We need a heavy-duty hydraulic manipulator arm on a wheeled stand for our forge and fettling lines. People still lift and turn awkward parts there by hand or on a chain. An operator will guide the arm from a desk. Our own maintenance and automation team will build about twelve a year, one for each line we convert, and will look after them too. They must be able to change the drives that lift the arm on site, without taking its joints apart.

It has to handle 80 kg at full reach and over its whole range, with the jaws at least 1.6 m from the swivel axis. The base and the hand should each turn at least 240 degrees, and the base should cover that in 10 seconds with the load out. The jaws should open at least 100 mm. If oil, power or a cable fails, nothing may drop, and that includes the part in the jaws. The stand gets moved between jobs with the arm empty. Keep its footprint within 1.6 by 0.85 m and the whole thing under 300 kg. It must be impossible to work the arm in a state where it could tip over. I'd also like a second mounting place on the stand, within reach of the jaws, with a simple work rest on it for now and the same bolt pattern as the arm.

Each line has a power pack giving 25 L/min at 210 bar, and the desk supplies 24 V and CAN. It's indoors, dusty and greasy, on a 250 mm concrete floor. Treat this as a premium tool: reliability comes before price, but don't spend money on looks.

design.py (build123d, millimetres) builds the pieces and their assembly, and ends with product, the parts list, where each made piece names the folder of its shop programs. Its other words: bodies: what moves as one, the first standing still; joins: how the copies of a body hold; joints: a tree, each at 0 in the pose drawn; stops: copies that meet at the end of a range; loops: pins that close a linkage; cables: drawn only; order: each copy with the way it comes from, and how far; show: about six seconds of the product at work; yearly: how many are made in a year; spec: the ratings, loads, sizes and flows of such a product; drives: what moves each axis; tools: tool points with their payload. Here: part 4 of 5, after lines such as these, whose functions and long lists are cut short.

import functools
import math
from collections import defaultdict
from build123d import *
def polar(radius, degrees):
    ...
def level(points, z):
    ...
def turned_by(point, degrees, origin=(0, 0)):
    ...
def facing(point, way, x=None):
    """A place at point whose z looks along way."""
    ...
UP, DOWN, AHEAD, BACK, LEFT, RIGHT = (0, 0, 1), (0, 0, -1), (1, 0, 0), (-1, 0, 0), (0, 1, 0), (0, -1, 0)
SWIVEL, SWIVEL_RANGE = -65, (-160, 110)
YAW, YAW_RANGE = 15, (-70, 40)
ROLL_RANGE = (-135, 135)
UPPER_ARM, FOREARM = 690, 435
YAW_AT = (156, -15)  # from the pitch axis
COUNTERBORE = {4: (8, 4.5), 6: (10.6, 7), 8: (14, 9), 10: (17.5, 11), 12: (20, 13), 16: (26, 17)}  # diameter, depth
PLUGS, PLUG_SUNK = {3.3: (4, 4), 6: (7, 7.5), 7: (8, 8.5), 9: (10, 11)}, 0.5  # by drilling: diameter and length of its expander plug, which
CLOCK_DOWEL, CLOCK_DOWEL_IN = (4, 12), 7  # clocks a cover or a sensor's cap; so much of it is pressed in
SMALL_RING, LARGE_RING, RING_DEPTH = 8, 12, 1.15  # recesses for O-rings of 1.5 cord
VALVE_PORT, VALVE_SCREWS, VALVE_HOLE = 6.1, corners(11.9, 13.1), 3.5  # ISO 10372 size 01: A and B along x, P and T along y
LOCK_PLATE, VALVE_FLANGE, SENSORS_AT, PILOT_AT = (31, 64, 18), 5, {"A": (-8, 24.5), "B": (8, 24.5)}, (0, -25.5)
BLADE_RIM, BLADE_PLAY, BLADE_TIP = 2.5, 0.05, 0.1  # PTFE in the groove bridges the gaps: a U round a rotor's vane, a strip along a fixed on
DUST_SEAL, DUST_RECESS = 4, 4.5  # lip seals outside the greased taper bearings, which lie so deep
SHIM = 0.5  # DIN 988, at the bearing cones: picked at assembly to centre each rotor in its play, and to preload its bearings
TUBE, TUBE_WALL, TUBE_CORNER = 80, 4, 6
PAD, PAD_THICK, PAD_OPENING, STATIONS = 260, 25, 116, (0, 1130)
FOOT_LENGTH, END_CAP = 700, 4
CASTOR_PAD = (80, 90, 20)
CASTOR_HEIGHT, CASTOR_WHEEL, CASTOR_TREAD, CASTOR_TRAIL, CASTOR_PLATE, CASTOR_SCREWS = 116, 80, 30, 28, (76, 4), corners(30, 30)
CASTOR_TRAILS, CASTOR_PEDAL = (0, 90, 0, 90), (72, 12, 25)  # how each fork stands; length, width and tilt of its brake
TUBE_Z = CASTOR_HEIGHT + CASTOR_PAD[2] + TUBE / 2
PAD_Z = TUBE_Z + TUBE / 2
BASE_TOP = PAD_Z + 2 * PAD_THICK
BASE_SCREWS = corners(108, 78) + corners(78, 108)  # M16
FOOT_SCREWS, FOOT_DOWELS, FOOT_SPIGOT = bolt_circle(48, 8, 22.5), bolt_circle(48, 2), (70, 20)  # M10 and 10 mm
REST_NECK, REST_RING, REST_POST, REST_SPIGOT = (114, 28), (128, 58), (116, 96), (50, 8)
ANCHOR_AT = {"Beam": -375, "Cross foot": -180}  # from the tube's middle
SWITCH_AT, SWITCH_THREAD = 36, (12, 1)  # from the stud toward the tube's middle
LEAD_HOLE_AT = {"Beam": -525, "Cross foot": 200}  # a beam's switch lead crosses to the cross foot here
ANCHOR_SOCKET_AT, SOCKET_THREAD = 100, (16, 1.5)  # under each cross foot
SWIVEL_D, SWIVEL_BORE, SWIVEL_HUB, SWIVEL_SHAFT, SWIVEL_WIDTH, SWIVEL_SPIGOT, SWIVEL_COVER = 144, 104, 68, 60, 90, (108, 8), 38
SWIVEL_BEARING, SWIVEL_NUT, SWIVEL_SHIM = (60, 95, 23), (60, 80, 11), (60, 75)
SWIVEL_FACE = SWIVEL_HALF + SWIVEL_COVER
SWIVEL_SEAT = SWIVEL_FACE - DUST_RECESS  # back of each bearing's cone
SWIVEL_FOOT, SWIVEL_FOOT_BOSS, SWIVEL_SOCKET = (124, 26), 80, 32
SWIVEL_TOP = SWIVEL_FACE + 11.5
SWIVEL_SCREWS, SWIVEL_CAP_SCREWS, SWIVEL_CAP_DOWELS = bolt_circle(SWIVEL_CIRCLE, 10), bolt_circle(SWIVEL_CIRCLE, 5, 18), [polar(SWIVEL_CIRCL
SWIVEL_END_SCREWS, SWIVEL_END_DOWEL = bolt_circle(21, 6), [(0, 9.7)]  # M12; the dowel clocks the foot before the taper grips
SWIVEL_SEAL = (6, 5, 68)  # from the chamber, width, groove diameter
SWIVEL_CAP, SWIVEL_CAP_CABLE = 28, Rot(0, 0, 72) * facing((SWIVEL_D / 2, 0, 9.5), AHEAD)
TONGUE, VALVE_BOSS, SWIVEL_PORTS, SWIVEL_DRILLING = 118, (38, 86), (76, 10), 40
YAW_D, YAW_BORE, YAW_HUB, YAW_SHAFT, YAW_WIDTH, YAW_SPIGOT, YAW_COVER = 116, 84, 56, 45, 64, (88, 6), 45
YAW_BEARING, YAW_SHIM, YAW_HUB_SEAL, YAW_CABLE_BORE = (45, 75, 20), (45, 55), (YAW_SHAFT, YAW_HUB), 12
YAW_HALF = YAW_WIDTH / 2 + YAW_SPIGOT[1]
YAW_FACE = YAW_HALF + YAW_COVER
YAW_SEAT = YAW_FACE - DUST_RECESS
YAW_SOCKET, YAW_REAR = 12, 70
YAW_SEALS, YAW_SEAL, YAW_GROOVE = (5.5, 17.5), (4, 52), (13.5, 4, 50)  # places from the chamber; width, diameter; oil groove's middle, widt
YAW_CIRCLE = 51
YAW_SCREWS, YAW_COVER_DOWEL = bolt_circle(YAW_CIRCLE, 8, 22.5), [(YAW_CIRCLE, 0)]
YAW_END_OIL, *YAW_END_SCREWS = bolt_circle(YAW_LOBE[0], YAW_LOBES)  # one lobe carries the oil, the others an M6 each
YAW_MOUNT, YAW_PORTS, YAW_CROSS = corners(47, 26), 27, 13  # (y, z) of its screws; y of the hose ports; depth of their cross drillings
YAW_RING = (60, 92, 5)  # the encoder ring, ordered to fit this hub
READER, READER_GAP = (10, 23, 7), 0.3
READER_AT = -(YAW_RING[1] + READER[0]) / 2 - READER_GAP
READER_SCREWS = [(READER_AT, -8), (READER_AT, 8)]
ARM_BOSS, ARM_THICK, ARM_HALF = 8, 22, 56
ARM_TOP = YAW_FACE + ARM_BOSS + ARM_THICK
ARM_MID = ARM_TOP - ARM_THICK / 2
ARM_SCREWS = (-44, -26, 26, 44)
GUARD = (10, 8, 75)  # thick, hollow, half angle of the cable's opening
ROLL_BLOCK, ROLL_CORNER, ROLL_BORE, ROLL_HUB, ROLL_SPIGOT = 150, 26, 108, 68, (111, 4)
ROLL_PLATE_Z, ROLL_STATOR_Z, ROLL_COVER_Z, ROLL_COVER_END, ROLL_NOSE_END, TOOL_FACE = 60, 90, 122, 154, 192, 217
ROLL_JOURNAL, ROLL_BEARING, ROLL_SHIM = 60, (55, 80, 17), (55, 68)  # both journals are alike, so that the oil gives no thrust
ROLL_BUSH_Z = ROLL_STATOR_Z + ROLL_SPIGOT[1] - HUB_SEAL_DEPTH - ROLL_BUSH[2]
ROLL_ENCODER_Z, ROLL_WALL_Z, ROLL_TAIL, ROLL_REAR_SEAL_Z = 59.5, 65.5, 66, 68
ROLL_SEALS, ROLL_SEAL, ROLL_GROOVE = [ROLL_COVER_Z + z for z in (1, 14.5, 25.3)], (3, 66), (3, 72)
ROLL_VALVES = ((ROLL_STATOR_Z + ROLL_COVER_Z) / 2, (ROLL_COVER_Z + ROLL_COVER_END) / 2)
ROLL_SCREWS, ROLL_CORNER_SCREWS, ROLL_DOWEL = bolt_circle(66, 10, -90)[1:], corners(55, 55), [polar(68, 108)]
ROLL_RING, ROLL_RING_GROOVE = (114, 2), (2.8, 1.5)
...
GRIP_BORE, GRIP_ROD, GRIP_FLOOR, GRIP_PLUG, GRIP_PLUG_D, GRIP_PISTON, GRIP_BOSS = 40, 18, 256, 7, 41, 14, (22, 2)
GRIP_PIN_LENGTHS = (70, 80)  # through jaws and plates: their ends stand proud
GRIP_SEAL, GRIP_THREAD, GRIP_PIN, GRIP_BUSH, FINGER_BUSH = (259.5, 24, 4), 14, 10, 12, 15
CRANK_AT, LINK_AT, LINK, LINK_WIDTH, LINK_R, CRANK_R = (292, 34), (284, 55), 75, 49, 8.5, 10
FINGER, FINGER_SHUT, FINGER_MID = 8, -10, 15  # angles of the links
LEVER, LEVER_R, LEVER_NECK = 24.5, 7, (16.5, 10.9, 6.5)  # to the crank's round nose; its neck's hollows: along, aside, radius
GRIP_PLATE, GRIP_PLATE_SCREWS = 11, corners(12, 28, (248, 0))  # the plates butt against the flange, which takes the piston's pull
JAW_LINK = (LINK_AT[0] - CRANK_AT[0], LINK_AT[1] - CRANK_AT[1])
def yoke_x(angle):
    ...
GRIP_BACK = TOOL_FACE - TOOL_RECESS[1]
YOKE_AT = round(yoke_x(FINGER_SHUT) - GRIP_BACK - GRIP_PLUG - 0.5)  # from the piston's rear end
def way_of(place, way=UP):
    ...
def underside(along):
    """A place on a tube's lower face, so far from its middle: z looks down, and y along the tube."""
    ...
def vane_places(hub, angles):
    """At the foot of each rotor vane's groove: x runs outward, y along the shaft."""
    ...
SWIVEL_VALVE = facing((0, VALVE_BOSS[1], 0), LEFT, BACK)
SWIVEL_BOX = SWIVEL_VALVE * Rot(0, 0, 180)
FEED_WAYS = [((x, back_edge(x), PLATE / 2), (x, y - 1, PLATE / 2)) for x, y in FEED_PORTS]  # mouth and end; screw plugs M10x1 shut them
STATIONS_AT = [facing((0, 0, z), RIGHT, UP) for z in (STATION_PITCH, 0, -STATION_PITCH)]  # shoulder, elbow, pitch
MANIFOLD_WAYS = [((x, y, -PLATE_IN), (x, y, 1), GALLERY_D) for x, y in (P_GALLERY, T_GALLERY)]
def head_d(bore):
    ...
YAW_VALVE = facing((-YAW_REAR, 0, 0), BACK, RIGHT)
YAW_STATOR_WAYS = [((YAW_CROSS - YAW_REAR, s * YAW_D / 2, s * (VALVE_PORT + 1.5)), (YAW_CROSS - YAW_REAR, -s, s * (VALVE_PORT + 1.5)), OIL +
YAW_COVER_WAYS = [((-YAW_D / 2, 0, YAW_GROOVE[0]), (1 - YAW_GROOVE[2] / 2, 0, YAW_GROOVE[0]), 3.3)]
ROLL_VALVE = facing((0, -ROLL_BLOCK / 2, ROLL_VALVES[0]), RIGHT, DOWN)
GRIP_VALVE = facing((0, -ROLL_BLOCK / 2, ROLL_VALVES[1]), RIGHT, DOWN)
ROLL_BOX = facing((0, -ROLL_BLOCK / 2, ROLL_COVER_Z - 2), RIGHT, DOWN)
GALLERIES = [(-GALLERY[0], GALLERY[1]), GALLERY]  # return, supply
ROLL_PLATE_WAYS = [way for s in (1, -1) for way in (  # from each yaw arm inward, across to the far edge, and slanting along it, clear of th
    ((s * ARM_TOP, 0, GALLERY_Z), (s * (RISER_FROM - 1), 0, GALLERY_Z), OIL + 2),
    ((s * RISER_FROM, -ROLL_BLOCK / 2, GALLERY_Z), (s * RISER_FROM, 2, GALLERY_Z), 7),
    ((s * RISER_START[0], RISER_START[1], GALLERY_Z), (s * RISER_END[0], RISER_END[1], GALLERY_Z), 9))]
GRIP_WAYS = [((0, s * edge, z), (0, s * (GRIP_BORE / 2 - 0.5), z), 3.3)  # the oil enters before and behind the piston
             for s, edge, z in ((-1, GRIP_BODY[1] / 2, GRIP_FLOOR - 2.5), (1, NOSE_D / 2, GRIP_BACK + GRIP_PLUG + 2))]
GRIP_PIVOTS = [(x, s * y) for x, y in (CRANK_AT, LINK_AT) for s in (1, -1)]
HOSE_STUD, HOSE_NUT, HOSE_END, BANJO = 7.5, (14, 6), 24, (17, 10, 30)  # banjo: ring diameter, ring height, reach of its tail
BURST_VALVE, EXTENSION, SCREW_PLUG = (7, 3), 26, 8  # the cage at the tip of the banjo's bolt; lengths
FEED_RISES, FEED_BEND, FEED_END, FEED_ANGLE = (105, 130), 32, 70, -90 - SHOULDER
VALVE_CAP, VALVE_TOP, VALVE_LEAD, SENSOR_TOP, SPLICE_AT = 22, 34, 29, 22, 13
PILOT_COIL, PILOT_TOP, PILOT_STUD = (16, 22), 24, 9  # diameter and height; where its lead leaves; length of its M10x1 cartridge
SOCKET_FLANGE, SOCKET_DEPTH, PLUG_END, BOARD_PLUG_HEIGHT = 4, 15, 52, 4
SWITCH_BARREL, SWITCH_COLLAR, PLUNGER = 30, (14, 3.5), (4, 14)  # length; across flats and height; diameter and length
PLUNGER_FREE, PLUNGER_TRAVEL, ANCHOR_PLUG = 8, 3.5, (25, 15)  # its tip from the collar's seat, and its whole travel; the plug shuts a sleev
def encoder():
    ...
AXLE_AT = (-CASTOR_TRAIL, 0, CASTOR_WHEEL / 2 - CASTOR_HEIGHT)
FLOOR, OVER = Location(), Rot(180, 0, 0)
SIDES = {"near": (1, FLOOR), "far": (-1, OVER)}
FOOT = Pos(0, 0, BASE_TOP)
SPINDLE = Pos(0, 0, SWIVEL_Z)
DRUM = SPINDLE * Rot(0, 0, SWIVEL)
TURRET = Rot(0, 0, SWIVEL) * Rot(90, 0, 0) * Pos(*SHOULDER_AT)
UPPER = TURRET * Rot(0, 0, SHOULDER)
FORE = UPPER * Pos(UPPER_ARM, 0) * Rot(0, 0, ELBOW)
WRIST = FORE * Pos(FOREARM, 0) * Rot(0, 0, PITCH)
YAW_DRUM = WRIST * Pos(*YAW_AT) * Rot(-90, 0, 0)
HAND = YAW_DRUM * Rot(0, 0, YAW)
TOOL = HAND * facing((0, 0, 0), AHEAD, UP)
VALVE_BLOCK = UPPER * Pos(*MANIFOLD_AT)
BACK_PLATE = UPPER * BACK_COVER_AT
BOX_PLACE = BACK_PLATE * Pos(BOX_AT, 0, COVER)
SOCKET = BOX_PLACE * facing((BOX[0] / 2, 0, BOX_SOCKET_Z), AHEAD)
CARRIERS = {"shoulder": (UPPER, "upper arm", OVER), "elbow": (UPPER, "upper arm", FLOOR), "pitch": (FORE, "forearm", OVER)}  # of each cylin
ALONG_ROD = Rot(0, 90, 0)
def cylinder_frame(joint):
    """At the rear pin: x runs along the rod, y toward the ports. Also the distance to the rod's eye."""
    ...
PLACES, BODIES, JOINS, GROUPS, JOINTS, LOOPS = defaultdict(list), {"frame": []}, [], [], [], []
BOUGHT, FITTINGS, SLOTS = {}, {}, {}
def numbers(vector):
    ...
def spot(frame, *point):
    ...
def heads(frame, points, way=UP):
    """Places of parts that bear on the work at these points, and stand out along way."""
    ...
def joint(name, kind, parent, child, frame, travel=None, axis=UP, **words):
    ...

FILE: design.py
class Bench:
    """What is put together at one place, step by step."""

    def __init__(self, name, body):
        self.name, self.body, self.steps = name, body, []

    def copy(self, name, place, body=None):
        PLACES[name].append(place)
        BODIES.setdefault(body or self.body, []).append(f"{name}-{len(PLACES[name])}")
        return f"{name}-{len(PLACES[name])}"

    def step(self, copies, way, travel):
        self.steps.append({"put": copies, "from": numbers(way), "travel": travel} if self.steps else {"put": copies})

    def put(self, name, places, way=UP, travel=80, body=None, join=None):
        """Each copy comes from the side that way names in its own coordinates."""
        lots = defaultdict(list)
        for place in [places] if isinstance(places, Location) else places:
            lots[tuple(round(c, 6) for c in way_of(place, way))].append(self.copy(name, place, body))
        for side, copies in lots.items():
            self.step(copies, side, travel)
            JOINS.extend([copy, *join] for copy in copies if join)
        return copies[-1]

    def fit(self, group, frame, way=UP, travel=150):
        GROUPS.append({"group": group.name, "steps": group.steps})
        self.step(["@" + group.name], way_of(frame, way), travel)

    def standard(self, name, bought, *more, **words):
        BOUGHT[name] = {"bought": bought}
        return self.put(name, *more, **words)

    def screws(self, d, length, frame, points, way=UP, **words):
        return self.standard(f"Screw M{d}x{length}", f"ISO4762 M{d}x{length}", heads(frame, points, way), travel=length + 25, **words)

    def buttons(self, d, length, frame, points):
        self.standard(f"Button screw M{d}x{length}", f"ISO7380 M{d}x{length}", heads(frame, points), travel=length + 10)

    def dowels(self, d, length, frame, points, way, into, **words):
        BOUGHT[f"Dowel {d}x{length}"] = {"bought": f"hardened dowel pin {d} m6 x {length}, steel, ISO 8734", "material": "hardened steel, 60 HRC", "finish": "ground steel", "grams": round(d * d * length / 162, 1)}
        self.put(f"Dowel {d}x{length}", heads(frame, points, way), travel=length + 25, join=(into, "press"), **words)

    def rings(self, bore, cord, places, way=UP):
        self.standard(f"O-ring {bore}x{cord}", f"ORING {bore}x{cord}", places, way, 30)

    def port_rings(self, frame, points, way=UP, d=SMALL_RING):
        """In the recesses of a face that looks along way."""
        self.rings(d - 3, 1.5, [place * Pos(0, 0, -RING_DEPTH / 2) for place in heads(frame, points, way)])

    def plugs(self, frame, ways, into):
        for mouth, end, d in ways:  # each slips in down to its step, and a ball spreads it there
            self.put(f"Expander plug {PLUGS[d][0]} mm", frame * facing(mouth, Vector(mouth) - Vector(end)) * Pos(0, 0, -PLUG_SUNK), travel=20, join=(into, "press"))

    def clock(self, face, points, into, **words):
        self.dowels(*CLOCK_DOWEL, face, level(points, -CLOCK_DOWEL_IN), UP, into, **words)

    def magnet(self, face, into):
        cup = self.put("Magnet cup", face, travel=20, join=(into, "glue"))
        self.put("Encoder magnet", face * Pos(0, 0, -MAGNET[1]), travel=20, join=(cup, "glue"))

    def bearing(self, name, place, housing, shaft, way=UP, rings=("cup", "cone")):
        self.step([self.copy(f"{name} {ring}", place, body) for ring, body in zip(rings, (housing, shaft))], way_of(place, way), 60)

    def terminal(self, label, place, body=None):
        """Where a hose or a cable leaves, along z."""
        FITTINGS[label] = body or self.body, place

    def encoder(self, name, face, lead=0, way=UP):
        """It looks along z at its magnet, and is screwed on from the side that way names."""
        self.put("Encoder", face, way, 40)
        self.screws(3, 6, face, level(ENCODER_SCREWS, ENCODER[3] if way == UP else 0), way)
        self.terminal(f"{name} encoder", face * Rot(0, 0, lead) * facing((ENCODER[0] / 2, 0, ENCODER[2] - 1.5), AHEAD))

    def board(self, name, face):
        self.put("Axis board", face, travel=50)
        self.screws(2.5, 6, face, level(BOARD_SCREWS, BOARD_THICK))
        for plug, at in BOARD_PLUGS.items():
            self.terminal(f"{name} board {plug}", face * Pos(*at, BOARD_THICK + BOARD_PLUG_HEIGHT))

    def valve(self, name, face, lead):
        """The leads of the two sensors and the pilot valve run round the servo valve's cap, to a moulded splice on its cable."""
        top = face * Pos(0, 0, LOCK_PLATE[2])
        stack = Bench(f"{name} lock plate", self.body)
        stack.put("Lock plate", face)
        for line, at, kind, high in (*[(line, at, "Pressure sensor", SENSOR_TOP) for line, at in SENSORS_AT.items()], ("pilot", PILOT_AT, "Pilot valve", PILOT_TOP)):
            turn = (math.degrees(math.atan2(at[1], at[0])) - lead + 180) % 360 - 180
            stack.put(kind, top * Pos(*at), travel=30)
            self.terminal(f"{name} lead {line}", top * Pos(*at, high))
            steps = math.ceil(abs(turn) / 50)
            SLOTS[f"{name} round {line}"] = [(self.body, top * Pos(*polar(SPLICE_AT + 5, lead + turn * k / (steps + 1)), VALVE_LEAD + 2), None) for k in range(steps, 0, -1)]
            self.terminal(f"{name} splice {line}", top * Rot(0, 0, lead) * facing((SPLICE_AT, 0, VALVE_LEAD), (0, turn, 0)))
        self.fit(stack, face, travel=60)
        self.put("Servo valve", top, travel=60)
        self.screws(4, 30, top, level(VALVE_SCREWS, VALVE_FLANGE))
        self.terminal(f"{name} valve", top * Rot(0, 0, lead) * facing((VALVE_CAP / 2, 0, VALVE_LEAD), AHEAD))

    def valve_box(self, face):
        box = self.put("Valve box", face)
        self.put("Grommet", face * facing((0, -VALVE_BOX[1] / 2, VALVE_BOX_CABLE), RIGHT), travel=25, join=(box, "press"))
        self.screws(4, 40, face, level(VALVE_BOX_SCREWS, VALVE_BOX_GRIP))

    def blades(self, name, frame, hub, angles):
        """In the grooves of a rotor's vanes."""
        for kind in ("cushion", "blade"):
            self.put(f"{name} {kind}", [frame * place for place in vane_places(hub, angles)], AHEAD, 25)

    def strips(self, name, frame, hub, angles):
        """In the grooves of a stator's vanes."""
        for kind in ("strip cushion", "strip"):
            self.put(f"{name} {kind}", [frame * Rot(0, 0, a) * facing((hub / 2 + BLADE_PLAY, 0, 0), AHEAD, LEFT) for a in angles], DOWN, 12)

    def hose_ends(self, places, name="Hose end"):
        for label, place in places.items():
            self.put(name, place, travel=30)
            self.terminal(label, place * (facing((BANJO[2], 0, BANJO[1] / 2), AHEAD) if name == "Banjo" else Pos(0, 0, HOSE_END)))

    def cap(self, name, place, encoder=None, board=None, plate=None):
        """One that carries an encoder is dowelled to its plate."""
        cap = Bench(f"{name.lower()} {len(PLACES[name]) + 1}", self.body)
        lid = cap.put(name, place)
        if name == "Link cap":
            cap.put("Blanking plug", place * SPARE_ENTRY, travel=20, join=(lid, "press"))
        if encoder:
            self.clock(place, CAP_DOWELS, plate)
            cap.encoder(encoder, place * Pos(0, 0, CAP_DEPTH) * OVER)
        if board:
            cap.board(board, place * Pos(BOARD_AT, 0, CAP_DEPTH) * OVER)
        self.fit(cap, place, travel=50)
        self.screws(4, 20, place, level(CAP_SCREWS, CAP_GRIP))

    def trunnion(self, pivot, cheek, near):
        pin = self.put("Trunnion", pivot, DOWN, 70, join=(cheek, "press"))
        self.screws(6, 12, pivot, level(TRUNNION_SCREWS, CHEEK_OUT - TRUNNION_SEAT - TRUNNION_GRIP), DOWN)
        if near:
            self.magnet(pivot * Pos(0, 0, TRUNNION_END), pin)

    def pivot_ring(self, pivot):
        """On the inner face of an outer plate, before that goes over its trunnion."""
        self.rings(*PIVOT_RING, pivot * Pos(0, 0, (CHEEK_OUT + PLATE_IN + PIVOT_RING_SUNK) / 2), DOWN)

    def pivot(self, pivot, outer, inner):
        """Spacer, bearing and nut go into an outer plate, over its trunnion."""
        self.put("Pivot spacer", pivot * Pos(0, 0, CHEEK_OUT), travel=50, body=inner)
        self.bearing("Pivot bearing", pivot * Pos(0, 0, PLATE_IN + PIVOT_SHOULDER), outer, inner, rings=("outer ring", "inner ring"))
        self.put("Pivot nut", pivot * Pos(0, 0, PLATE_IN + PIVOT_SHOULDER + PIVOT_BEARING[2]), travel=30, body=inner)

    def cover(self, name, place, screws, d=5):
        self.put(name, place, travel=30)
        self.buttons(d, 12 if d < 5 else 16, place, level(screws, COVER))

    def clamp(self, name, place):
        """It is laid round the hoses, which run along its x, before the cover is screwed to it."""
        self.put("Hose clamp", place, travel=40)
        for _, depth, places in CLAMP_SLOTS.values():
            SLOTS.update({f"{name} {y}": [(self.body, place * Pos(s * CLAMP[0] / 2, y, -depth / 2), AHEAD) for s in (-1, 1)] for y in places})

    def set_screw(self, pin, name, z, body=None):
        way = (*polar(1, SET_SCREWS[name]), 0)
        self.standard("Set screw M6x10", "ISO4026 M6x10", heads(pin, [(*polar(PIN_GROOVE[0] / 2 + 10, SET_SCREWS[name]), z)], way), travel=20, body=body)

    def sleeves(self, name, pin, way, body):
        for side, flip in SIDES.values():
            self.put(name, pin * flip * Pos(0, 0, EYE_WIDTH / 2 + 0.15), (way[0], side * way[1], 0), 120, body)


def build_anchors(shop):
    """Sleeves and plates are welded on with the frame, and the sleeves ground flush; the rest goes in after coating, the switches with thread lock."""
    tubes = [(name, f"{name}-{k}", place) for name in ANCHOR_AT for k, place in enumerate(PLACES[name], 1)]
    for name, tube, place in tubes:
        shop.put("Anchor plate", place * underside(ANCHOR_AT[name] + SWITCH_AT / 2), travel=20, join=(tube, "weld"))
        shop.put("Anchor sleeve", place * underside(ANCHOR_AT[name]), DOWN, 100, join=(tube, "weld"))
    for k, (name, tube, place) in enumerate(tubes, 1):
        switch, way = place * underside(ANCHOR_AT[name] + SWITCH_AT), place * underside(LEAD_HOLE_AT[name])
        shop.step([shop.copy("Anchor switch", switch), shop.copy("Anchor switch plunger", switch, f"switch plunger {k}")], DOWN, 50)
        joint(f"anchor switch {k}", "slide", "frame", f"switch plunger {k}", switch, (0, PLUNGER_TRAVEL), DOWN)
        shop.put("Grommet", way, travel=25, join=(tube, "press"))
        shop.put("Anchor plug", place * underside(ANCHOR_AT[name]) * Pos(0, 0, -TUBE), DOWN, 25, join=(f"Anchor sleeve-{k}", "press"))
        shop.terminal(f"{tube} switch", switch * facing((0, 0, -SWITCH_BARREL), DOWN))
        SLOTS[f"{tube} out"] = [("frame", way * Pos(0, 0, z), UP) for z in (-15, 2)]
        SLOTS[f"{tube} in"] = [(body, at, DOWN) for body, at, _ in SLOTS[f"{tube} out"][::-1]]
    for k, place in enumerate(PLACES["Cross foot"], 1):
        socket = place * underside(ANCHOR_SOCKET_AT)
        shop.put("Anchor socket", socket, travel=30)
        for pins, side in (("front", -1), ("rear", 1)):
            shop.terminal(f"anchor socket {k} {pins}", socket * facing((0, 2 * side, -SOCKET_DEPTH), DOWN))


def build_stand(shop):
    middle = PAD / 2 - FOOT_LENGTH / 2
    beams = [shop.put("Beam", facing((STATIONS[1] / 2, s * (PAD - TUBE) / 2, TUBE_Z), (s, 0, 0), (0, s, 0))) for s in (-1, 1)]  # end for end: the far one's anchor lies by the arm
    for station, s in zip(STATIONS, (-1, 1)):
        x = station + s * (PAD - TUBE) / 2
        foot = shop.put("Cross foot", facing((x, middle, TUBE_Z), LEFT, BACK), (-s, 0, 0), 100)
        pad = shop.put("Pad", Pos(station, 0, PAD_Z), join=(foot, "weld"))
        JOINS.extend([part, beam, "weld"] for part in (foot, pad) for beam in beams)
        for end in (-1, 1):
            shop.put("End cap", facing((x, middle + end * (FOOT_LENGTH / 2 - END_CAP), TUBE_Z), (0, end, 0), AHEAD), join=(foot, "weld"))
            shop.put("Castor pad", Pos(x, middle + end * (FOOT_LENGTH / 2 - END_CAP - CASTOR_PAD[1] / 2), CASTOR_HEIGHT), DOWN, 40, join=(foot, "weld"))
    build_anchors(shop)
    for k, (pad, trail) in enumerate(zip(PLACES["Castor pad"], CASTOR_TRAILS), 1):
        fork = pad * Rot(0, 0, trail)
        wheel = fork * facing(AXLE_AT, LEFT)
        shop.step([shop.copy("Castor plate", pad), shop.copy("Castor fork", fork, f"castor {k}"), shop.copy("Castor wheel", wheel, f"wheel {k}")], DOWN, 30)
        shop.screws(8, 20, pad, level(CASTOR_SCREWS, -CASTOR_PLATE[1]), DOWN)
        joint(f"castor {k}", "hinge", "frame", f"castor {k}", pad)
        joint(f"wheel {k}", "hinge", f"castor {k}", f"wheel {k}", wheel)


def bolt_down(shop, group, top, screws):
    """Screws a group to its base plate from below, and the plate to the stand."""
    group.put("Base plate", top * Pos(0, 0, -PAD_THICK), DOWN, 60, "frame")
    group.screws(10, 30, top, level(screws, COUNTERBORE[10][1] - PAD_THICK), DOWN, body="frame")
    shop.fit(group, top)
    shop.screws(16, 30, top, level(BASE_SCREWS, -COUNTERBORE[16][1]))


def build_rest(shop):
    rest, top = Bench("rest", "frame"), Pos(STATIONS[1], 0, BASE_TOP)
    rest.put("Rest ring", top)
    rest.put("Rest post", top * Pos(0, 0, REST_NECK[1] + REST_RING[1]))
    rest.screws(16, 110, top, [(0, 0, -REST_SPIGOT[1])], DOWN)
    bolt_down(shop, rest, top, FOOT_SCREWS[::2])


def build_swivel(shop):
    unit, rotor, cap, covers = Bench("swivel", "turret"), Bench("swivel rotor", "frame"), Bench("swivel cap", "turret"), {}
    shaft = rotor.put("Swivel rotor", SPINDLE)
    rotor.blades("Swivel", SPINDLE, SWIVEL_HUB, [180])
    rotor.clock(SPINDLE * OVER * Pos(0, 0, SWIVEL_SEAT + SWIVEL_SOCKET), [(x, -y) for x, y in SWIVEL_END_DOWEL], shaft)
    rotor.magnet(SPINDLE * Pos(0, 0, SWIVEL_TOP), shaft)
    unit.put("Swivel stator", DRUM)
    unit.strips("Swivel", DRUM, SWIVEL_HUB, [90])
    unit.fit(rotor, DRUM, travel=200)
    for name, flip in (("top", FLOOR), ("bottom", OVER)):
        cover, face = Bench(f"swivel {name} cover", "turret"), DRUM * flip * Pos(0, 0, SWIVEL_WIDTH / 2)
        covers[name] = cover.put("Swivel cover", face)
        cover.rings(SWIVEL_SPIGOT[0] - 2.5, 1.5, face * Pos(0, 0, SWIVEL_SPIGOT[1] / 2), DOWN)
        cover.put("Swivel seal", face * Pos(0, 0, SWIVEL_SEAL[0]), DOWN, 30)
        cover.put("Hub seal", face, DOWN, 20)
        unit.fit(cover, face)
        unit.screws(8, 45, DRUM * flip, level(SWIVEL_SCREWS, SWIVEL_FACE - COUNTERBORE[8][1]))
        unit.bearing("Swivel bearing", DRUM * flip * Pos(0, 0, SWIVEL_SEAT - SWIVEL_BEARING[2]), "turret", "frame")
    unit.put("Swivel shim", SPINDLE * OVER * Pos(0, 0, SWIVEL_SEAT), travel=40, body="frame")
    unit.put("Swivel dust seal", DRUM * OVER * Pos(0, 0, SWIVEL_FACE - DUST_SEAL), travel=40, join=(covers["bottom"], "press"))
    foot = unit.put("Swivel foot", FOOT, DOWN, body="frame", join=(shaft, "press"))
    unit.screws(12, 30, FOOT, level(SWIVEL_END_SCREWS, COUNTERBORE[12][1] - FOOT_SPIGOT[1]), DOWN, body="frame")
    unit.dowels(10, 30, FOOT, level(FOOT_DOWELS, 15), DOWN, foot, body="frame")
    unit.put("Swivel nut", SPINDLE * Pos(0, 0, SWIVEL_SEAT), travel=30, body="frame")
    bolt_down(shop, unit, FOOT, FOOT_SCREWS)
    shop.body, top = "turret", DRUM * Pos(0, 0, SWIVEL_FACE)
    lid = cap.put("Swivel cap", top)
    cap.encoder("swivel", top * Pos(0, 0, CAP_DEPTH - 1) * OVER, -45)
    cap.put("Grommet", top * SWIVEL_CAP_CABLE, travel=25, join=(lid, "press"))
    SLOTS["swivel grommet"] = [("turret", top * SWIVEL_CAP_CABLE * Pos(0, 0, z), DOWN) for z in (3, -18)]
    shop.clock(top, SWIVEL_CAP_DOWELS, covers["top"])
    shop.fit(cap, top, travel=40)
    shop.screws(4, 20, top, level(SWIVEL_CAP_SCREWS, CAP_GRIP))
    shop.hose_ends({f"swivel {line} in": DRUM * facing((-VALVE_BOSS[0], SWIVEL_PORTS[0], s * SWIVEL_PORTS[1]), BACK, LEFT) for line, s in (("P", 1), ("T", -1))})
    shop.valve("swivel", DRUM * SWIVEL_VALVE, 150)
    shop.valve_box(DRUM * SWIVEL_BOX)
    for name, (side, flip) in SIDES.items():
        group = Bench(f"{name} turret cheek", "turret")
        cheek = group.put(f"Turret cheek {name}", TURRET * Pos(0, 0, side * TURRET_IN))
        group.trunnion(TURRET * flip, cheek, side > 0)
        shop.fit(group, TURRET * flip, travel=60)
        shop.dowels(16, 45, TURRET, level(TURRET_DOWELS, side * (TURRET_IN - 20)), (0, 0, side), cheek)
        shop.screws(10, 30, TURRET, level(TURRET_SCREWS, side * (CHEEK_OUT - COUNTERBORE[10][1])), (0, 0, side))


def build_cylinder(name):
    (frame, span), bore, length = cylinder_frame(name), BORES[name], BARRELS[name]
    size, fixed, moving = "Shoulder " if bore == LARGE_BORE else "", f"{name} barrel", f"{name} rod"
    piece_name, axis = lambda kind: (size + kind).capitalize(), frame * ALONG_ROD
    unit, head = Bench(f"{name} cylinder", fixed), Bench(f"{name} head", fixed)
    rod_at, head_at = axis * Pos(0, 0, span - EYE_NECK - RODS[name]), axis * Pos(0, 0, CAP_FLOOR + length)
    gland_at = head_at * Pos(0, 0, HEAD_THICK)
    rod_copy = unit.put({"pitch": "Wrist rod"}.get(name, f"{name.capitalize()} rod"), rod_at, body=moving)
    piston_copy = unit.put(piece_name("piston"), rod_at * Pos(0, 0, -PISTON), DOWN, 40, moving, (rod_copy, "glue"))  # retaining compound locks and seals its thread
    unit.put(piece_name("piston seal"), rod_at * Pos(0, 0, -(PISTON + PISTON_SEAL[0]) / 2), DOWN, 30, moving)
    if name == "pitch":
        unit.put("Stop tube", rod_at, UP, RODS[name] + 30, moving, (piston_copy, "glue"))
    unit.put(piece_name("barrel"), axis * Pos(0, 0, CAP_FLOOR), DOWN, 2 * length)
    unit.rings(bore + 5, 2, [end * Pos(0, 0, -NOSE_GROOVE[0] - NOSE_GROOVE[1] / 2) for end in (axis * Pos(0, 0, CAP_FLOOR) * OVER, head_at)])
    head.put(piece_name("cylinder head"), head_at)
    head.put("Rod seal", gland_at * Pos(0, 0, -GLAND_PILOT) * OVER, DOWN, 30)
    gland_copy = head.put({"pitch": "Wrist gland"}.get(name, "Gland"), gland_at, travel=30)
    head.screws(4, 16, gland_at, level(GLAND_SCREWS, GLAND[1] - COUNTERBORE[4][1]))
    head.put("Wiper", gland_at * Pos(0, 0, GLAND[1] - WIPER[1]), travel=20, join=(gland_copy, "press"))
    unit.fit(head, axis, travel=250)
    cap, rear_bush = ("Cylinder cap", "Eye bush") if name == "pitch" else (f"{name.capitalize()} cylinder cap", "Long bush")
    for kind, bush, place, way, body, pin, join in (("Rod eye", "Eye bush", frame * Pos(span, 0), AHEAD, moving, span, (rod_copy, "glue")), (cap, rear_bush, axis, DOWN, fixed, 0, None)):
        eye = unit.put(kind, place, way, 50, body, join)
        unit.put(bush, frame * Pos(pin, 0, -EYE_WIDTH / 2), travel=60, body=body, join=(eye, "press"))
    top = head_d(bore) / 2 - FLAT
    unit.hose_ends({f"{name} {line} in": frame * facing((x, top, 0), LEFT, (*polar(1, angle)[:1], 0, polar(1, angle)[1]))
                    for line, x, angle in zip("AB", (CAP_FLOOR - PORT_AT, CAP_FLOOR + length + PORT_AT), BANJO_ANGLES[name])}, "Banjo")
    joint(f"{name} barrel", "hinge", CARRIERS[name][1], fixed, frame)
    joint(f"{name} cylinder", "slide", fixed, moving, frame * Pos(span, 0), [round(s - span, 2) for s in SPANS[name]], AHEAD)
    LOOPS.append({"between": [moving, {"shoulder": "turret", "elbow": "forearm", "pitch": "wrist"}[name]], "at": spot(frame, span, 0), "axis": numbers(way_of(frame))})
    return unit


def build_gripper():
    """It is built whole, and goes on and off the tool flange whole."""
    unit, ram, plug = Bench("gripper", "hand"), Bench("gripper piston", "grip"), Bench("gripper plug", "hand")
    ram_at = TOOL * Pos(0, 0, yoke_x(FINGER) - YOKE_AT)
    unit.plugs(TOOL, GRIP_WAYS, unit.put("Gripper body", TOOL))
    unit.put("Gripper rod seal", TOOL * Pos(0, 0, GRIP_SEAL[0] + GRIP_SEAL[2]) * OVER, DOWN, 20)
    stem = unit.put("Gripper rod", ram_at, body="grip")
    JOINS.append([ram.put("Gripper piston", ram_at), stem, "glue"])  # retaining compound locks and seals its thread
    ram.put("Gripper piston seal", ram_at * Pos(0, 0, GRIP_BOSS[1] + 3), DOWN, 20)
    unit.fit(ram, TOOL, DOWN, 50)
    plug.put("Gripper plug", TOOL * Pos(0, 0, GRIP_BACK))
    plug.rings(GRIP_PLUG_D - 2.5, 1.5, TOOL * Pos(0, 0, GRIP_BACK + GRIP_PLUG / 2))
    unit.fit(plug, TOOL, DOWN, 30)
    joint("grip", "slide", "hand", "grip", ram_at, [round(x - yoke_x(FINGER), 2) for x in (yoke_x(FINGER_SHUT), GRIP_FLOOR - GRIP_PISTON + YOKE_AT)])
    build_fingers(unit)
    return unit


def build_fingers(unit):
    for name, flip in (("left", FLOOR), ("right", OVER)):
        finger, side = Bench(f"{name} finger", f"{name} jaw"), HAND * flip
        crank, link = (side * Pos(*pivot) * Rot(0, 0, FINGER) for pivot in (CRANK_AT, LINK_AT))
        jaw_at = side * Pos(*turned_by((LINK, 0), FINGER, CRANK_AT))
        for kind, place, body in (("Crank", crank, f"{name} crank"), ("Finger link", link, f"{name} link")):
            lever = Bench(body, body)
            eye = lever.put(kind, place)
            lever.put("Finger bush", [place * Pos(x, 0) * end * Pos(0, 0, LINK_WIDTH / 2 - 0.5 - FINGER_BUSH) for x in (0, LINK) for end in (FLOOR, OVER)], travel=30, join=(eye, "press"))
            unit.fit(lever, side, UP, 80)
            joint(body, "hinge", "hand", body, place)
        jaw = unit.put("Jaw", jaw_at, AHEAD, 60, finger.body)
        unit.dowels(GRIP_PIN, GRIP_PIN_LENGTHS[0], jaw_at, level([(0, 0), JAW_LINK], -GRIP_PIN_LENGTHS[0] / 2), UP, jaw, body=finger.body)
        joint(finger.body, "hinge", f"{name} crank", finger.body, jaw_at)
        LOOPS.append({"between": [f"{name} link", finger.body], "at": spot(jaw_at, *JAW_LINK), "axis": numbers(way_of(side))})
        LOOPS.append({"between": ["grip", f"{name} crank"], "type": "slot", "at": spot(crank, *polar(LEVER, -90 - FINGER_MID)), "axis": numbers(way_of(side)), "along": numbers(way_of(side, LEFT))})
    for flip in (FLOOR, OVER):
        face = HAND * flip * Pos(0, 0, GRIP_BODY[0] / 2)
        unit.put("Gripper plate", face, travel=40)
        unit.screws(6, 16, face, level(GRIP_PLATE_SCREWS, GRIP_PLATE - COUNTERBORE[6][1]))
    unit.dowels(GRIP_PIN, GRIP_PIN_LENGTHS[1], HAND, level(GRIP_PIVOTS, -GRIP_PIN_LENGTHS[1] / 2), UP, "Gripper plate-1")
    JOINS.extend([pin, "Gripper plate-2", "press"] for pin in unit.steps[-1]["put"])


def build_roll():
    unit, rotor, stator, cover = Bench("roll unit", "yaw arms"), Bench("roll rotor", "hand"), Bench("roll stator", "yaw arms"), Bench("roll cover", "yaw arms")
    middle = TOOL * Pos(0, 0, ROLL_VALVES[0])
    plate = unit.put("Roll plate", TOOL)
    unit.plugs(TOOL, ROLL_PLATE_WAYS, plate)
    unit.put("Roll rear seal", TOOL * Pos(0, 0, ROLL_REAR_SEAL_Z), travel=40)
    unit.put("Roll bush", TOOL * Pos(0, 0, ROLL_BUSH_Z), travel=40, join=(plate, "press"))
    unit.put("Hub seal", TOOL * Pos(0, 0, ROLL_STATOR_Z + ROLL_SPIGOT[1]) * OVER, DOWN, 20)
    stator.dowels(6, 50, TOOL, level(ROLL_DOWEL, ROLL_VALVES[0] - 25), UP, stator.put("Roll stator", TOOL))
    stator.strips("Roll", middle, ROLL_HUB, [270])
    for flip in (FLOOR, OVER):
        stator.rings(*ROLL_RING, middle * flip * Pos(0, 0, ROLL_COVER_Z - ROLL_VALVES[0] - ROLL_RING_GROOVE[1] / 2))
    stator.port_rings(TOOL, level(GALLERIES, ROLL_COVER_Z))
    stator.port_rings(TOOL, level(GALLERIES, ROLL_STATOR_Z), DOWN)
    unit.fit(stator, TOOL, travel=50)
    shaft = rotor.put("Roll rotor", TOOL)
    rotor.blades("Roll", middle, ROLL_HUB, [90])
    rotor.magnet(TOOL * Pos(0, 0, ROLL_TAIL) * OVER, shaft)
    rotor.dowels(8, 18, TOOL, level(ROLL_END_DOWELS, ROLL_END - 11), UP, shaft)
    unit.fit(rotor, TOOL, travel=80)
    cover.put("Roll cover", TOOL)
    for z in ROLL_SEALS:
        cover.put("Roll seal", TOOL * Pos(0, 0, z), travel=40)
    cover.put("Hub seal", TOOL * Pos(0, 0, ROLL_COVER_Z - ROLL_SPIGOT[1]), DOWN, 20)
    unit.fit(cover, TOOL, travel=100)
    unit.screws(8, 65, TOOL, level(ROLL_SCREWS, ROLL_PLATE_Z + COUNTERBORE[8][1]), DOWN)
    unit.screws(8, 40, TOOL, level(ROLL_CORNER_SCREWS, ROLL_COVER_END - COUNTERBORE[8][1]))
    unit.put("Roll shim", TOOL * Pos(0, 0, ROLL_COVER_END - SHIM), body="hand")
    unit.bearing("Roll bearing", TOOL * Pos(0, 0, ROLL_COVER_END + ROLL_BEARING[2]) * OVER, "yaw arms", "hand", DOWN)
    nose = unit.put("Roll nose", TOOL)
    unit.screws(6, 45, TOOL, level(NOSE_SCREWS, ROLL_NOSE_END - COUNTERBORE[6][1]))
    unit.bearing("Roll bearing", TOOL * Pos(0, 0, ROLL_NOSE_END - ROLL_BEARING[2]), "yaw arms", "hand")
    unit.put("Roll shim", TOOL * Pos(0, 0, ROLL_NOSE_END), travel=30, body="hand")
    unit.put("Roll dust seal", TOOL * Pos(0, 0, ROLL_NOSE_END + DUST_RECESS - DUST_SEAL), travel=30, join=(nose, "press"))
    unit.encoder("roll", TOOL * Pos(0, 0, ROLL_ENCODER_Z), way=DOWN)
    unit.valve("roll", TOOL * ROLL_VALVE, -45)
    unit.valve("grip", TOOL * GRIP_VALVE, -45)
    unit.valve_box(TOOL * ROLL_BOX)
    flange = Bench("tool flange", "hand")
    disc = flange.put("Tool flange", TOOL)
    flange.port_rings(TOOL, level(ROLL_END_OIL, ROLL_END), DOWN, LARGE_RING)
    flange.port_rings(TOOL, level(TOOL_OIL, GRIP_BACK))
    flange.dowels(6, 20, TOOL, level(TOOL_DOWEL, TOOL_FACE - 9), UP, disc)
    unit.fit(flange, TOOL, travel=40)
    unit.body = "hand"
    unit.screws(8, 25, TOOL, level(ROLL_END_SCREWS, GRIP_BACK - COUNTERBORE[8][1]))
    unit.fit(build_gripper(), TOOL, travel=40)
    unit.screws(6, 16, TOOL, level(TOOL_SCREWS, GRIP_FLANGE_END - COUNTERBORE[6][1]))
    return unit

def build_yaw():
    unit, rotor = Bench("wrist", "wrist"), Bench("yaw rotor", "yaw arms")
    shaft = rotor.put("Yaw rotor", HAND)
    rotor.blades("Yaw", HAND, YAW_HUB, [90, 270])
    stator = unit.put("Yaw stator", YAW_DRUM)
    unit.plugs(YAW_DRUM, YAW_STATOR_WAYS, stator)
    unit.strips("Yaw", YAW_DRUM, YAW_HUB, [0, 180])
    unit.fit(rotor, HAND)
    for name, flip in (("top", FLOOR), ("bottom", OVER)):
        cover, drum = Bench(f"yaw {name} cover", "wrist"), YAW_DRUM * flip
        face = drum * Pos(0, 0, YAW_WIDTH / 2)
        housing = cover.put("Yaw cover", face)
        cover.plugs(face, YAW_COVER_WAYS, housing)
        cover.rings(YAW_SPIGOT[0] - 2.5, 1.5, face * Pos(0, 0, YAW_SPIGOT[1] / 2), DOWN)
        for z in YAW_SEALS:
            cover.put("Yaw seal", face * Pos(0, 0, z), DOWN, 40)
        cover.put("Yaw hub seal", face, DOWN, 20)
        unit.port_rings(drum, [(-YAW_CIRCLE, 0, YAW_HALF)])
        unit.clock(drum * Pos(0, 0, YAW_HALF), YAW_COVER_DOWEL, stator)
        unit.fit(cover, face)
        unit.screws(6, 50, drum, level(YAW_SCREWS, YAW_FACE - COUNTERBORE[6][1]))
        unit.bearing("Yaw bearing", drum * Pos(0, 0, YAW_SEAT - YAW_BEARING[2]), "wrist", "yaw arms")
        unit.put("Yaw dust seal", drum * Pos(0, 0, YAW_FACE - DUST_SEAL), travel=20, join=(housing, "press"))
    unit.put("Ring reader", YAW_DRUM * Pos(0, 0, YAW_FACE), travel=20)
    unit.screws(3, 8, YAW_DRUM, level(READER_SCREWS, YAW_FACE + 2))
    unit.terminal("yaw encoder", YAW_DRUM * facing((READER_AT - READER[0] / 2, 0, YAW_FACE + READER[2] / 2), BACK))
    ports = [YAW_DRUM * facing((-YAW_REAR, s * YAW_PORTS, s * VALVE_PORT), BACK, UP) for s in (1, -1)]
    unit.put("Port extension", ports, travel=30)  # they bring the hose ends out of the wrist plate, to the spanner
    unit.hose_ends({f"wrist {line} in": port * Pos(0, 0, EXTENSION) for line, port in zip("PT", ports)})
    unit.valve("yaw", YAW_DRUM * YAW_VALVE, 0)
    unit.body = "yaw arms"
    for name, flip in (("top", FLOOR), ("bottom", OVER)):
        group, place = Bench(f"{name} yaw arm", "yaw arms"), HAND * flip
        arm = group.put("Yaw arm", place)
        group.port_rings(place, [(*YAW_END_OIL, YAW_FACE + YAW_SOCKET)], DOWN)
        if name == "top":
            group.put("Encoder ring", place * Pos(0, 0, YAW_FACE + ARM_BOSS - YAW_RING[2] - 1), DOWN, 20, join=(arm, "glue"))
        unit.put("Yaw shim", place * Pos(0, 0, YAW_SEAT), travel=20)
        unit.fit(group, place, travel=40)
        JOINS.append([arm, shaft, "press"])
        unit.screws(6, 25, place, level(YAW_END_SCREWS, ARM_TOP - COUNTERBORE[6][1]))
    roll = build_roll()
    roll.body = "yaw arms"
    roll.port_rings(TOOL, [(s * ARM_MID, 0, ROLL_PLATE_Z) for s in (1, -1)], DOWN)
    unit.fit(roll, TOOL, travel=60)
    unit.screws(8, 35, TOOL, [(s * ARM_MID, y, ROLL_STATOR_Z - COUNTERBORE[8][1]) for s in (-1, 1) for y in ARM_SCREWS])
    unit.cap("Wrist cap", HAND * Pos(0, 0, ARM_TOP), board="hand")
    unit.put("Cable guard", HAND * OVER * Pos(0, 0, ARM_TOP), travel=30)
    unit.screws(4, 12, HAND * OVER, level(CAP_SCREWS[::2], ARM_TOP + GUARD[0] - COUNTERBORE[4][1]))
    unit.body = "wrist"
    plate = Bench("wrist plate", "wrist")
    plate.put("Wrist plate", WRIST)
    plate.put("Wrist lever", WRIST, BACK, 40)
    plate.screws(10, 25, WRIST, [(WRIST_FRONT - COUNTERBORE[10][1], y, z) for y, z in LEVER_SCREWS], AHEAD)
    unit.fit(plate, WRIST, BACK, 100)
    unit.screws(10, 35, WRIST, [(WRIST_BACK, YAW_AT[1] + z, y) for y, z in YAW_MOUNT], BACK)
    return unit


def build_forearm():
    """Its cylinder goes in last, through the open top, and comes out again while the pivots stay shut."""
    unit, rear_pin, lever_pin = build_yaw(), FORE * Pos(*WRIST_PIN), WRIST * Pos(*WRIST_LUG)
    unit.name, unit.body, caps = "forearm", "forearm", {}
    for name, (side, flip) in SIDES.items():
        group, inward = Bench(f"{name} forearm side", "forearm"), (0, 0, -side)
        group.put(f"Forearm plate {name}", FORE * Pos(0, 0, side * CHEEK_OUT))
        for kind, pivot, screws, dowels in (("Elbow cheek", 0, ELBOW_SCREWS, ELBOW_DOWELS), ("Knuckle", FOREARM, KNUCKLE_SCREWS, KNUCKLE_DOWELS)):
            cheek = group.put(f"{kind} {name}", FORE * Pos(0, 0, side * CHEEK_IN), inward, 30)
            group.trunnion(FORE * Pos(pivot, 0) * flip, cheek, side > 0)
            group.dowels(12, 28, FORE, level(dowels, side * (CHEEK_OUT + 9)), inward, cheek)
            group.screws(8, 18, FORE, level(screws, side * (CHEEK_OUT - 10)), inward)
        unit.fit(group, FORE * flip, travel=80)
        unit.body, group = "wrist", Bench(f"{name} wrist cheek", "wrist")
        cheek = group.put(f"Wrist cheek {name}", WRIST * Pos(0, 0, side * PLATE_IN))
        group.pivot_ring(WRIST * flip)
        unit.fit(group, WRIST * flip, travel=60)
        unit.dowels(8, 32, WRIST, level(WRIST_DOWELS, side * (PLATE_IN - 13)), (0, 0, side), cheek)
        unit.screws(8, 25, WRIST, level(WRIST_SCREWS, side * (PLATE_OUT - COUNTERBORE[8][1])), (0, 0, side))
        unit.pivot(WRIST * flip, "wrist", "forearm")
        caps[name] = ("pitch", "wrist", cheek) if side > 0 else ()
    unit.body = "forearm"
    unit.clamp("fore", FORE * FORE_TIE_AT)
    unit.cover("Forearm hose cover", FORE * FORE_TIE_AT, CLAMP_SCREWS + FORE_TIE_SCREWS)
    unit.fit(build_cylinder("pitch"), WRIST, LEFT, 180)
    unit.sleeves("Short sleeve", rear_pin, LEFT, "forearm")
    unit.put("Short pin", rear_pin, DOWN, 160)
    for side in (1, -1):
        unit.set_screw(rear_pin, "pitch barrel", side * (CHEEK_IN + CHEEK / 2))
    unit.put("Lever pin", lever_pin, DOWN, 130, "wrist")
    unit.set_screw(lever_pin, "pitch", LEVER_SCREW_Z, "wrist")
    unit.cover("Forearm tie", FORE * TOP_TIE_AT, TOP_TIE_SCREWS)
    unit.cover("Front cover", FORE * FRONT_COVER_AT, FRONT_COVER_SCREWS, 4)
    unit.body = "wrist"
    for name, (_, flip) in SIDES.items():
        unit.cap("Wrist cap", WRIST * flip * Pos(0, 0, PLATE_OUT), *caps[name])
    return unit


def build_upper_arm(shop):
    shop.body, block, near, far = "upper arm", Bench("manifold", "upper arm"), Bench("near plate", "upper arm"), Bench("far plate", "upper arm")
    pivots, manifold_screws = [UPPER, UPPER * Pos(UPPER_ARM, 0) * Rot(0, 0, 180)], PLATE_OUT - COUNTERBORE[8][1]
    manifold = block.put("Manifold", VALVE_BLOCK)
    block.plugs(VALVE_BLOCK, MANIFOLD_WAYS, manifold)
    block.hose_ends({name: VALVE_BLOCK * facing((end * MANIFOLD[0] / 2, y, z), (end, 0, 0), LEFT) for name, (end, y, z, _) in OUTLETS.items()})
    for name, station in zip(PINS, STATIONS_AT):
        block.valve(name, VALVE_BLOCK * station, 135)
    for (name, (side, flip)), group in zip(SIDES.items(), (near, far)):
        block.dowels(6, 16, VALVE_BLOCK, level(MANIFOLD_DOWELS, side * (PLATE_IN - 10)), (0, 0, side), manifold)
        group.put(f"Upper plate {name}", UPPER * Pos(0, 0, side * PLATE_IN))
        for pivot in pivots:
            group.pivot_ring(pivot * flip)
    shop.fit(far, UPPER, DOWN, 60)
    shop.pivot(UPPER * OVER, "upper arm", "turret")
    shop.fit(block, UPPER)
    shop.screws(8, 25, VALVE_BLOCK, level(MANIFOLD_SCREWS, -manifold_screws), DOWN)
    shop.fit(build_forearm(), UPPER, travel=200)
    shop.pivot(pivots[1] * OVER, "upper arm", "forearm")
    near.put("Screw plug", [UPPER * Pos(0, 0, PLATE_IN) * facing(mouth, LEFT) * Pos(0, 0, -PLUG_SUNK) for mouth, _ in FEED_WAYS], travel=20)
    near.port_rings(VALVE_BLOCK, level([P_GALLERY, T_GALLERY], PLATE_IN), DOWN, LARGE_RING)
    shop.fit(near, UPPER, travel=60)
    shop.screws(8, 25, VALVE_BLOCK, level(MANIFOLD_SCREWS, manifold_screws))
    for pivot, inner in zip(pivots, ("turret", "forearm")):
        shop.pivot(pivot, "upper arm", inner)
    for name, link, body, lug, sleeve_name, step in (("shoulder", TURRET, "turret", SHOULDER_LUG, "Turret sleeve", 0), ("elbow", FORE, "forearm", ELBOW_LUG, "Short sleeve", 180)):
        shop.fit(build_cylinder(name), UPPER, RIGHT, 200)
        shop.sleeves("Long sleeve", cylinder_frame(name)[0] * CARRIERS[name][2], LEFT if name == "shoulder" else RIGHT, "upper arm")
        shop.put("Long pin", UPPER * Pos(*PINS[name]) * Rot(0, 0, KEEPER_AT.orientation.Z + step), DOWN, 180)
        shop.sleeves(sleeve_name, UPPER * Pos(*EYES[name](0)), RIGHT, body)
        shop.put("Short pin", link * Pos(*lug), travel=160, body=body)
        for side in (1, -1):
            shop.set_screw(link * Pos(*lug), name, side * (CHEEK_IN + CHEEK / 2), body)
    keeper = UPPER * KEEPER_AT * OVER * Pos(0, 0, PLATE_OUT)
    shop.put("Pin keeper", keeper, travel=30)
    shop.screws(6, 16, keeper, level(KEEPER_SCREWS, COVER))
    cap, face = Bench("port cap", "upper arm"), UPPER * Pos(0, 0, PLATE_OUT)
    cap.put("Port cap", face)
    cap.port_rings(face, level(FEED_PORTS, 0), DOWN, LARGE_RING)
    shop.fit(cap, face, travel=40)
    shop.screws(6, 25, face, level(PORT_CAP_SCREWS, PORT_CAP - COUNTERBORE[6][1]))
    for name, port, rise in zip(("Supply", "Return"), FEED_PORTS, FEED_RISES):
        place = face * Pos(*port, PORT_CAP) * Rot(0, 0, FEED_ANGLE)
        shop.put(f"{name} elbow", place, travel=30)
        shop.terminal(name.lower(), place * facing((FEED_END, 0, rise), AHEAD))
    shop.cover("Upper tie", UPPER * TIES_AT[0], TIE_SCREWS)
    shop.clamp("upper", UPPER * TIES_AT[1] * Rot(0, 0, 180))
    shop.cover("Upper hose cover", UPPER * TIES_AT[1], CLAMP_SCREWS + TIE_SCREWS)
    shop.clamp("back", BACK_PLATE * Pos(BACK_CLAMP_AT, 0))
    back = Bench("back cover", "upper arm")
    back.put("Junction box", BOX_PLACE)
    back.put("Bus socket", SOCKET, travel=30)
    back.terminal("socket", SOCKET * facing((0, 0, -SOCKET_DEPTH), DOWN))
    for name, x in zip(("elbow", "shoulder"), BOX_BOARDS):
        back.board(name, BOX_PLACE * Pos(x, 0, BOX_ROOM[2]) * OVER)
    back.put("Back cover", BACK_PLATE, DOWN, 30)
    back.screws(5, 16, BOX_PLACE, level(BOX_SCREWS, -COVER), DOWN)
    shop.fit(back, BACK_PLATE, travel=40)
    shop.buttons(5, 16, BACK_PLATE, level(BACK_COVER_SCREWS + [(BACK_CLAMP_AT, y) for _, y in CLAMP_SCREWS], COVER))
    shop.put("Bus plug", SOCKET, travel=30)
    shop.terminal("plug", SOCKET * Pos(0, 0, PLUG_END))
    for name, pivot in zip(PINS, pivots):
        for side, flip in SIDES.values():
            shop.cap("Link cap", pivot * flip * Pos(0, 0, PLATE_OUT), name if side > 0 else None, plate="Upper plate near-1")


SHOP = Bench(None, "frame")
joint("swivel", "hinge", "frame", "turret", SPINDLE, SWIVEL_RANGE)
# These three are driven and held by their cylinders, each of which closes a loop across its hinge.
joint("shoulder", "hinge", "turret", "upper arm", UPPER, RANGES["shoulder"])
joint("elbow", "hinge", "upper arm", "forearm", FORE, RANGES["elbow"])
joint("pitch", "hinge", "forearm", "wrist", WRIST, RANGES["pitch"])
joint("yaw", "hinge", "wrist", "yaw arms", HAND, YAW_RANGE)
joint("roll", "hinge", "yaw arms", "hand", TOOL * Pos(0, 0, ROLL_VALVES[0]), ROLL_RANGE)
build_stand(SHOP)
build_rest(SHOP)
build_swivel(SHOP)
build_upper_arm(SHOP)


# ---------------------------------------------------------------- hoses and cables
LINKS = {"floor": ("frame", FLOOR), "drum": ("turret", DRUM), "upper": ("upper arm", UPPER), "fore": ("forearm", FORE), "wrist": ("wrist", WRIST), "hand": ("yaw arms", HAND)}
FEED_HOSE, HOSE, TETHER = (14, "black rubber"), (8, "black rubber"), (7, "#1f3f9c plastic")
BUS, VALVE_CABLE, ENCODER_CABLE, SENSOR_LEAD = (3, "black plastic"), (2.2, "grey plastic"), (1.8, "grey plastic"), (1.2, "grey plastic")
SWITCH_LEAD = (3, "black plastic")
# The two feed hoses and the blue cable run on to the power unit and the control desk: their cut ends are listed with the frame
ROUTES = [  # kind, from, to, and the points between, on their links; a name is a slot of a clamp, or a fixed way
    (FEED_HOSE, "supply", None, dict(drum=[(376, -151, 85), (345, -112, -40)], floor=[(-60, -272, 229), (-152, -220, 255), (-219, -180, 301), (-263, -140, 354)])),
    (FEED_HOSE, "return", None, dict(
        drum=[(397, -218, 185), (394, -161, 75), (365, -128, -40)],
        floor=[(-76, -305, 232), (-225, -270, 237), (-326, -233, 264), (-341, -189, 327), (-300, -146, 367)])),
    (TETHER, "plug", None, dict(upper=[(53, 70, 21), (9, 68, 62)], floor=[(-96, -96, 431), (-166, -84, 372), (-246, -80, 364), (-323, -78, 396), (-365, -76, 447)])),
    (HOSE, "shoulder A", "shoulder A in", dict(upper=[(272, 46, 36), (213, 44, 52), (195, 19, 40), (209, -6, 23)])),
    (HOSE, "shoulder B", "shoulder B in", dict(upper=[(240, 30, 48), (170, -5, 38)])),
    (HOSE, "elbow A", "elbow A in", dict(upper=[(505, 10, -10), (475, -38, -22)])),
    (HOSE, "elbow B", "elbow B in", dict(upper=[(498, 24, 20), (503, -6, 30), (504, -19, 33)])),
    (HOSE, "swivel P", "swivel P in", dict(upper=[(249, 30, -2), (190, 40, -17), "back -18", (70, 48, -18)], drum=[(-20, 35, 155), (-110, 70, 115), (-125, 76, 45)])),
    (HOSE, "swivel T", "swivel T in", dict(upper=[(250, 24, -22), (189, 35, -37), "back -38", (68, 34, -36)], drum=[(-20, 53, 143), (-125, 86, 110), (-140, 80, 25)])),
    (HOSE, "pitch A", "pitch A in", dict(upper=[(510, 48, -42), "upper 38", (640, 22, -28)], fore=[(-8, 35, -27), (22, 80, -24)])),
    (HOSE, "pitch B", "pitch B in", dict(upper=[(510, 48, -26), "upper 18", (640, 22, -14)], fore=[(55, 35, -14), (150, 30, -12)])),
    (HOSE, "wrist P", "wrist P in", dict(upper=[(510, 51, 32), "upper -18", (640, 22, 14)], fore=[(55, 35, 8), "fore -18", (330, 4, -24), (410, -5, -27)])),
    (HOSE, "wrist T", "wrist T in", dict(upper=[(505, 33, 38), "upper -38", (640, 22, 28)], fore=[(55, 35, 28), "fore 18", (330, 0, 25), (410, -14, 27)])),
    (BUS, "socket", "shoulder board bus in", dict(upper=[(170, 69, -4), (182, 67, -9), (189, 70, -14)])),
    (BUS, "shoulder board bus out", "elbow board bus in", dict(upper=[(188, 56, -22), (212, 50, -24), (238, 58, -22)])),
    (BUS, "elbow board bus out", "wrist board bus in", dict(
        upper=[(240, 54, -8), (270, 44, 14), (315, 18, 44), (360, 12, 57), (430, 12, 57), (500, 14, 44), (528, 26, 16), "upper -8", (640, 30, 5)],
        fore=[(55, 46, 18), "fore 8", (330, 14, 14), (420, 8, 22)],
        wrist=[(43, -10, 37), (50, -16, 70)])),
    (BUS, "wrist board bus out", "hand board bus in", dict(
        wrist=[(61, -17, 75), (57, -19, 59), (53, -45, 48), (56, -90, 35), (80, -122, 15), (123, -133, 0)],
        hand=[(-4, 1, -114), (0, 0, -91), (-2, 2, 88), (-1.5, 2.5, 107), (6, -8, 122), (20.5, -13, 122), (29, -16.5, 117.5), (40.5, -18, 115.5), (44.5, -18, 117), (48.5, -18, 121)])),
    (VALVE_CABLE, "shoulder board valve 2", "swivel valve", dict(
        upper=[(170, 56, -3), (154, 47, -7), "back -8", (70, 46, -8)],
        drum=[(30, 25, 132), (-10, 95, 125), (1, 131, 54), (-1, 130, 38), (8, 132, 24)])),
    (VALVE_CABLE, "shoulder valve", "shoulder board valve 1", dict(upper=[(365, -20, 24), (320, 8, 22), (250, 20, 8), (210, 46, 3)])),
    (VALVE_CABLE, "elbow valve", "elbow board valve 1", dict(upper=[(365, -20, -14), (320, 8, -12), (275, 28, -10), (258, 52, 4)])),
    (VALVE_CABLE, "pitch valve", "elbow board valve 2", dict(upper=[(365, -20, -52), (320, 8, -46), (250, 24, -34), (222, 44, -12)])),
    (VALVE_CABLE, "yaw valve", "wrist board valve 1", dict(wrist=[(44, -4, 45), (45, 0, 78)])),
    (VALVE_CABLE, "roll valve", "hand board valve 1", dict(
        hand=[(97, 121, -22), (118, 119, -34), (119, 119, -44), (117, 119, -55), (79, 106, -62), (66, 89, -11), (63, 66, 0), (64, 47, 6), (63, 28, 26), (63, 4, 50), (64, -1, 69), (64, 9, 92), (61, 10, 114), (59, 10, 115), (45, 7, 116), (43, 5, 117)])),
    (VALVE_CABLE, "grip valve", "hand board valve 2", dict(
        hand=[(126, 120, -19), (122, 119, -31), (121, 119, -48), (116, 117, -63), (80, 105, -70), (63, 91, -9), (62, 69, 2), (59, 52, 5), (62, 31, 30), (62, 5, 54), (64, 2, 70), (63, 10, 88), (65, 11, 114), (67, 9, 115), (73, 3, 119)])),
    (ENCODER_CABLE, "shoulder board encoder 2", "swivel encoder", dict(
        upper=[(176, 56, 14), (160, 48, 4), "back 0", (70, 44, 0)],
        drum=[(45, 20, 130), (34, 74, 128), (28, 84, 113), "swivel grommet", (15, 30, 104)])),
    (ENCODER_CABLE, "shoulder board encoder 1", "shoulder encoder", dict(upper=[(188, 54, 18), (165, 45, 12), "back 8", (95, 35, 22), (72, 8, 48), (60, 0, 62), (55, 0, 84), (36, 0, 96)])),
    (ENCODER_CABLE, "elbow encoder", "elbow board encoder 1", dict(
        upper=[(654, 0, 96), (635, 0, 84), (630, 0, 62), (600, 2, 54), (430, 6, 57), (360, 6, 57), (300, 18, 54), (255, 48, 22)])),
    (ENCODER_CABLE, "pitch encoder", "wrist board encoder 1", dict(wrist=[(28, 5, 96), (37, 11, 88), (46, 16, 88)])),
    (ENCODER_CABLE, "yaw encoder", "wrist board encoder 2", dict(wrist=[(89, 73, 6), (89, 78, 22), (88, 85, 40), (74, 88, 48), (56, 70, 48), (56, 28, 50), (61, 18, 68)])),
    (ENCODER_CABLE, "roll encoder", "hand board encoder 2", dict(hand=[(63, -2, 44), (61, -2, 72), (61, 13, 90), (63, 16, 111)])),
    (SWITCH_LEAD, "Cross foot-1 switch", "anchor socket 1 front", dict(floor=[(-90, -348, 186), (-90, -320, 188), (-90, -170, 174), (-90, -140, 171)])),
    (SWITCH_LEAD, "Cross foot-2 switch", "anchor socket 2 front", dict(floor=[(1220, -348, 186), (1220, -320, 188), (1220, -170, 174), (1220, -140, 171)])),
    (SWITCH_LEAD, "Beam-2 switch", "anchor socket 1 rear", dict(floor=[
        (215, 73, 188), (188, 65, 191), (150, 69, 188), (88, 82, 176), (58, 87, 171), "Beam-2 out",
        (33, 84, 121), (20, 73, 118), (-70, -3, 118), (-83, -14, 121), "Cross foot-1 in", (-90, -40, 172), (-90, -70, 176), (-90, -98, 172)])),
    (SWITCH_LEAD, "Beam-1 switch", "anchor socket 2 rear", dict(floor=[
        (915, -73, 188), (942, -65, 191), (980, -69, 188), (1042, -82, 176), (1072, -87, 171), "Beam-1 out",
        (1098, -86, 121), (1113, -78, 118), (1197, -32, 118), (1212, -24, 121), "Cross foot-2 in", (1220, -40, 172), (1220, -70, 176), (1220, -98, 172)])),
]
ROUTES += [(SENSOR_LEAD, f"{name} lead {line}", f"{name} splice {line}", dict(valve=[f"{name} round {line}"]))
           for name in ("swivel", "shoulder", "elbow", "pitch", "yaw", "roll", "grip") for line in (*SENSORS_AT, "pilot")]


def cable(kind, start, end, route):
    """It leaves its fittings and passes its clamps straight; at each other point it runs along the circle through that point and its neighbours."""
    marks = [(*FITTINGS[start], UP)]
    for link, points in route.items():
        for point in points:
            marks += SLOTS[point] if isinstance(point, str) else [(LINKS[link][0], LINKS[link][1] * Pos(*point), None)]
    marks += [(*FITTINGS[end], DOWN)] if end else []
    runs = [b[1].position - a[1].position for a, b in zip(marks, marks[1:])]
    free = [runs[0], *[a / a.dot(a) + b / b.dot(b) for a, b in zip(runs, runs[1:])], runs[-1]]
    return {"d": kind[0], "finish": kind[1],
            "through": [[body, numbers(place.position), numbers(way_of(place, way) if way else along.normalized())] for (body, place, way), along in zip(marks, free)]}


CABLES = [cable(*route) for route in ROUTES]


# ---------------------------------------------------------------- materials and finishes
MILD, STRUCTURAL, ALLOY, STAINLESS = "mild steel S235", "structural steel S355", "alloy steel 42CrMo4", "stainless steel 316"
HARD_ALUMINIUM, ALUMINIUM, SHEET, BRASS = "aluminium 7075-T6", "aluminium 6061-T6", "aluminium 5052-H32", "brass C360"
OLIVE, BLACK, ANODISED, BLACKENED, BRIGHT = "#5c5a48 paint", "#1b1b1d paint", "#1b1b1d anodised aluminium", "blackened steel", "chrome"
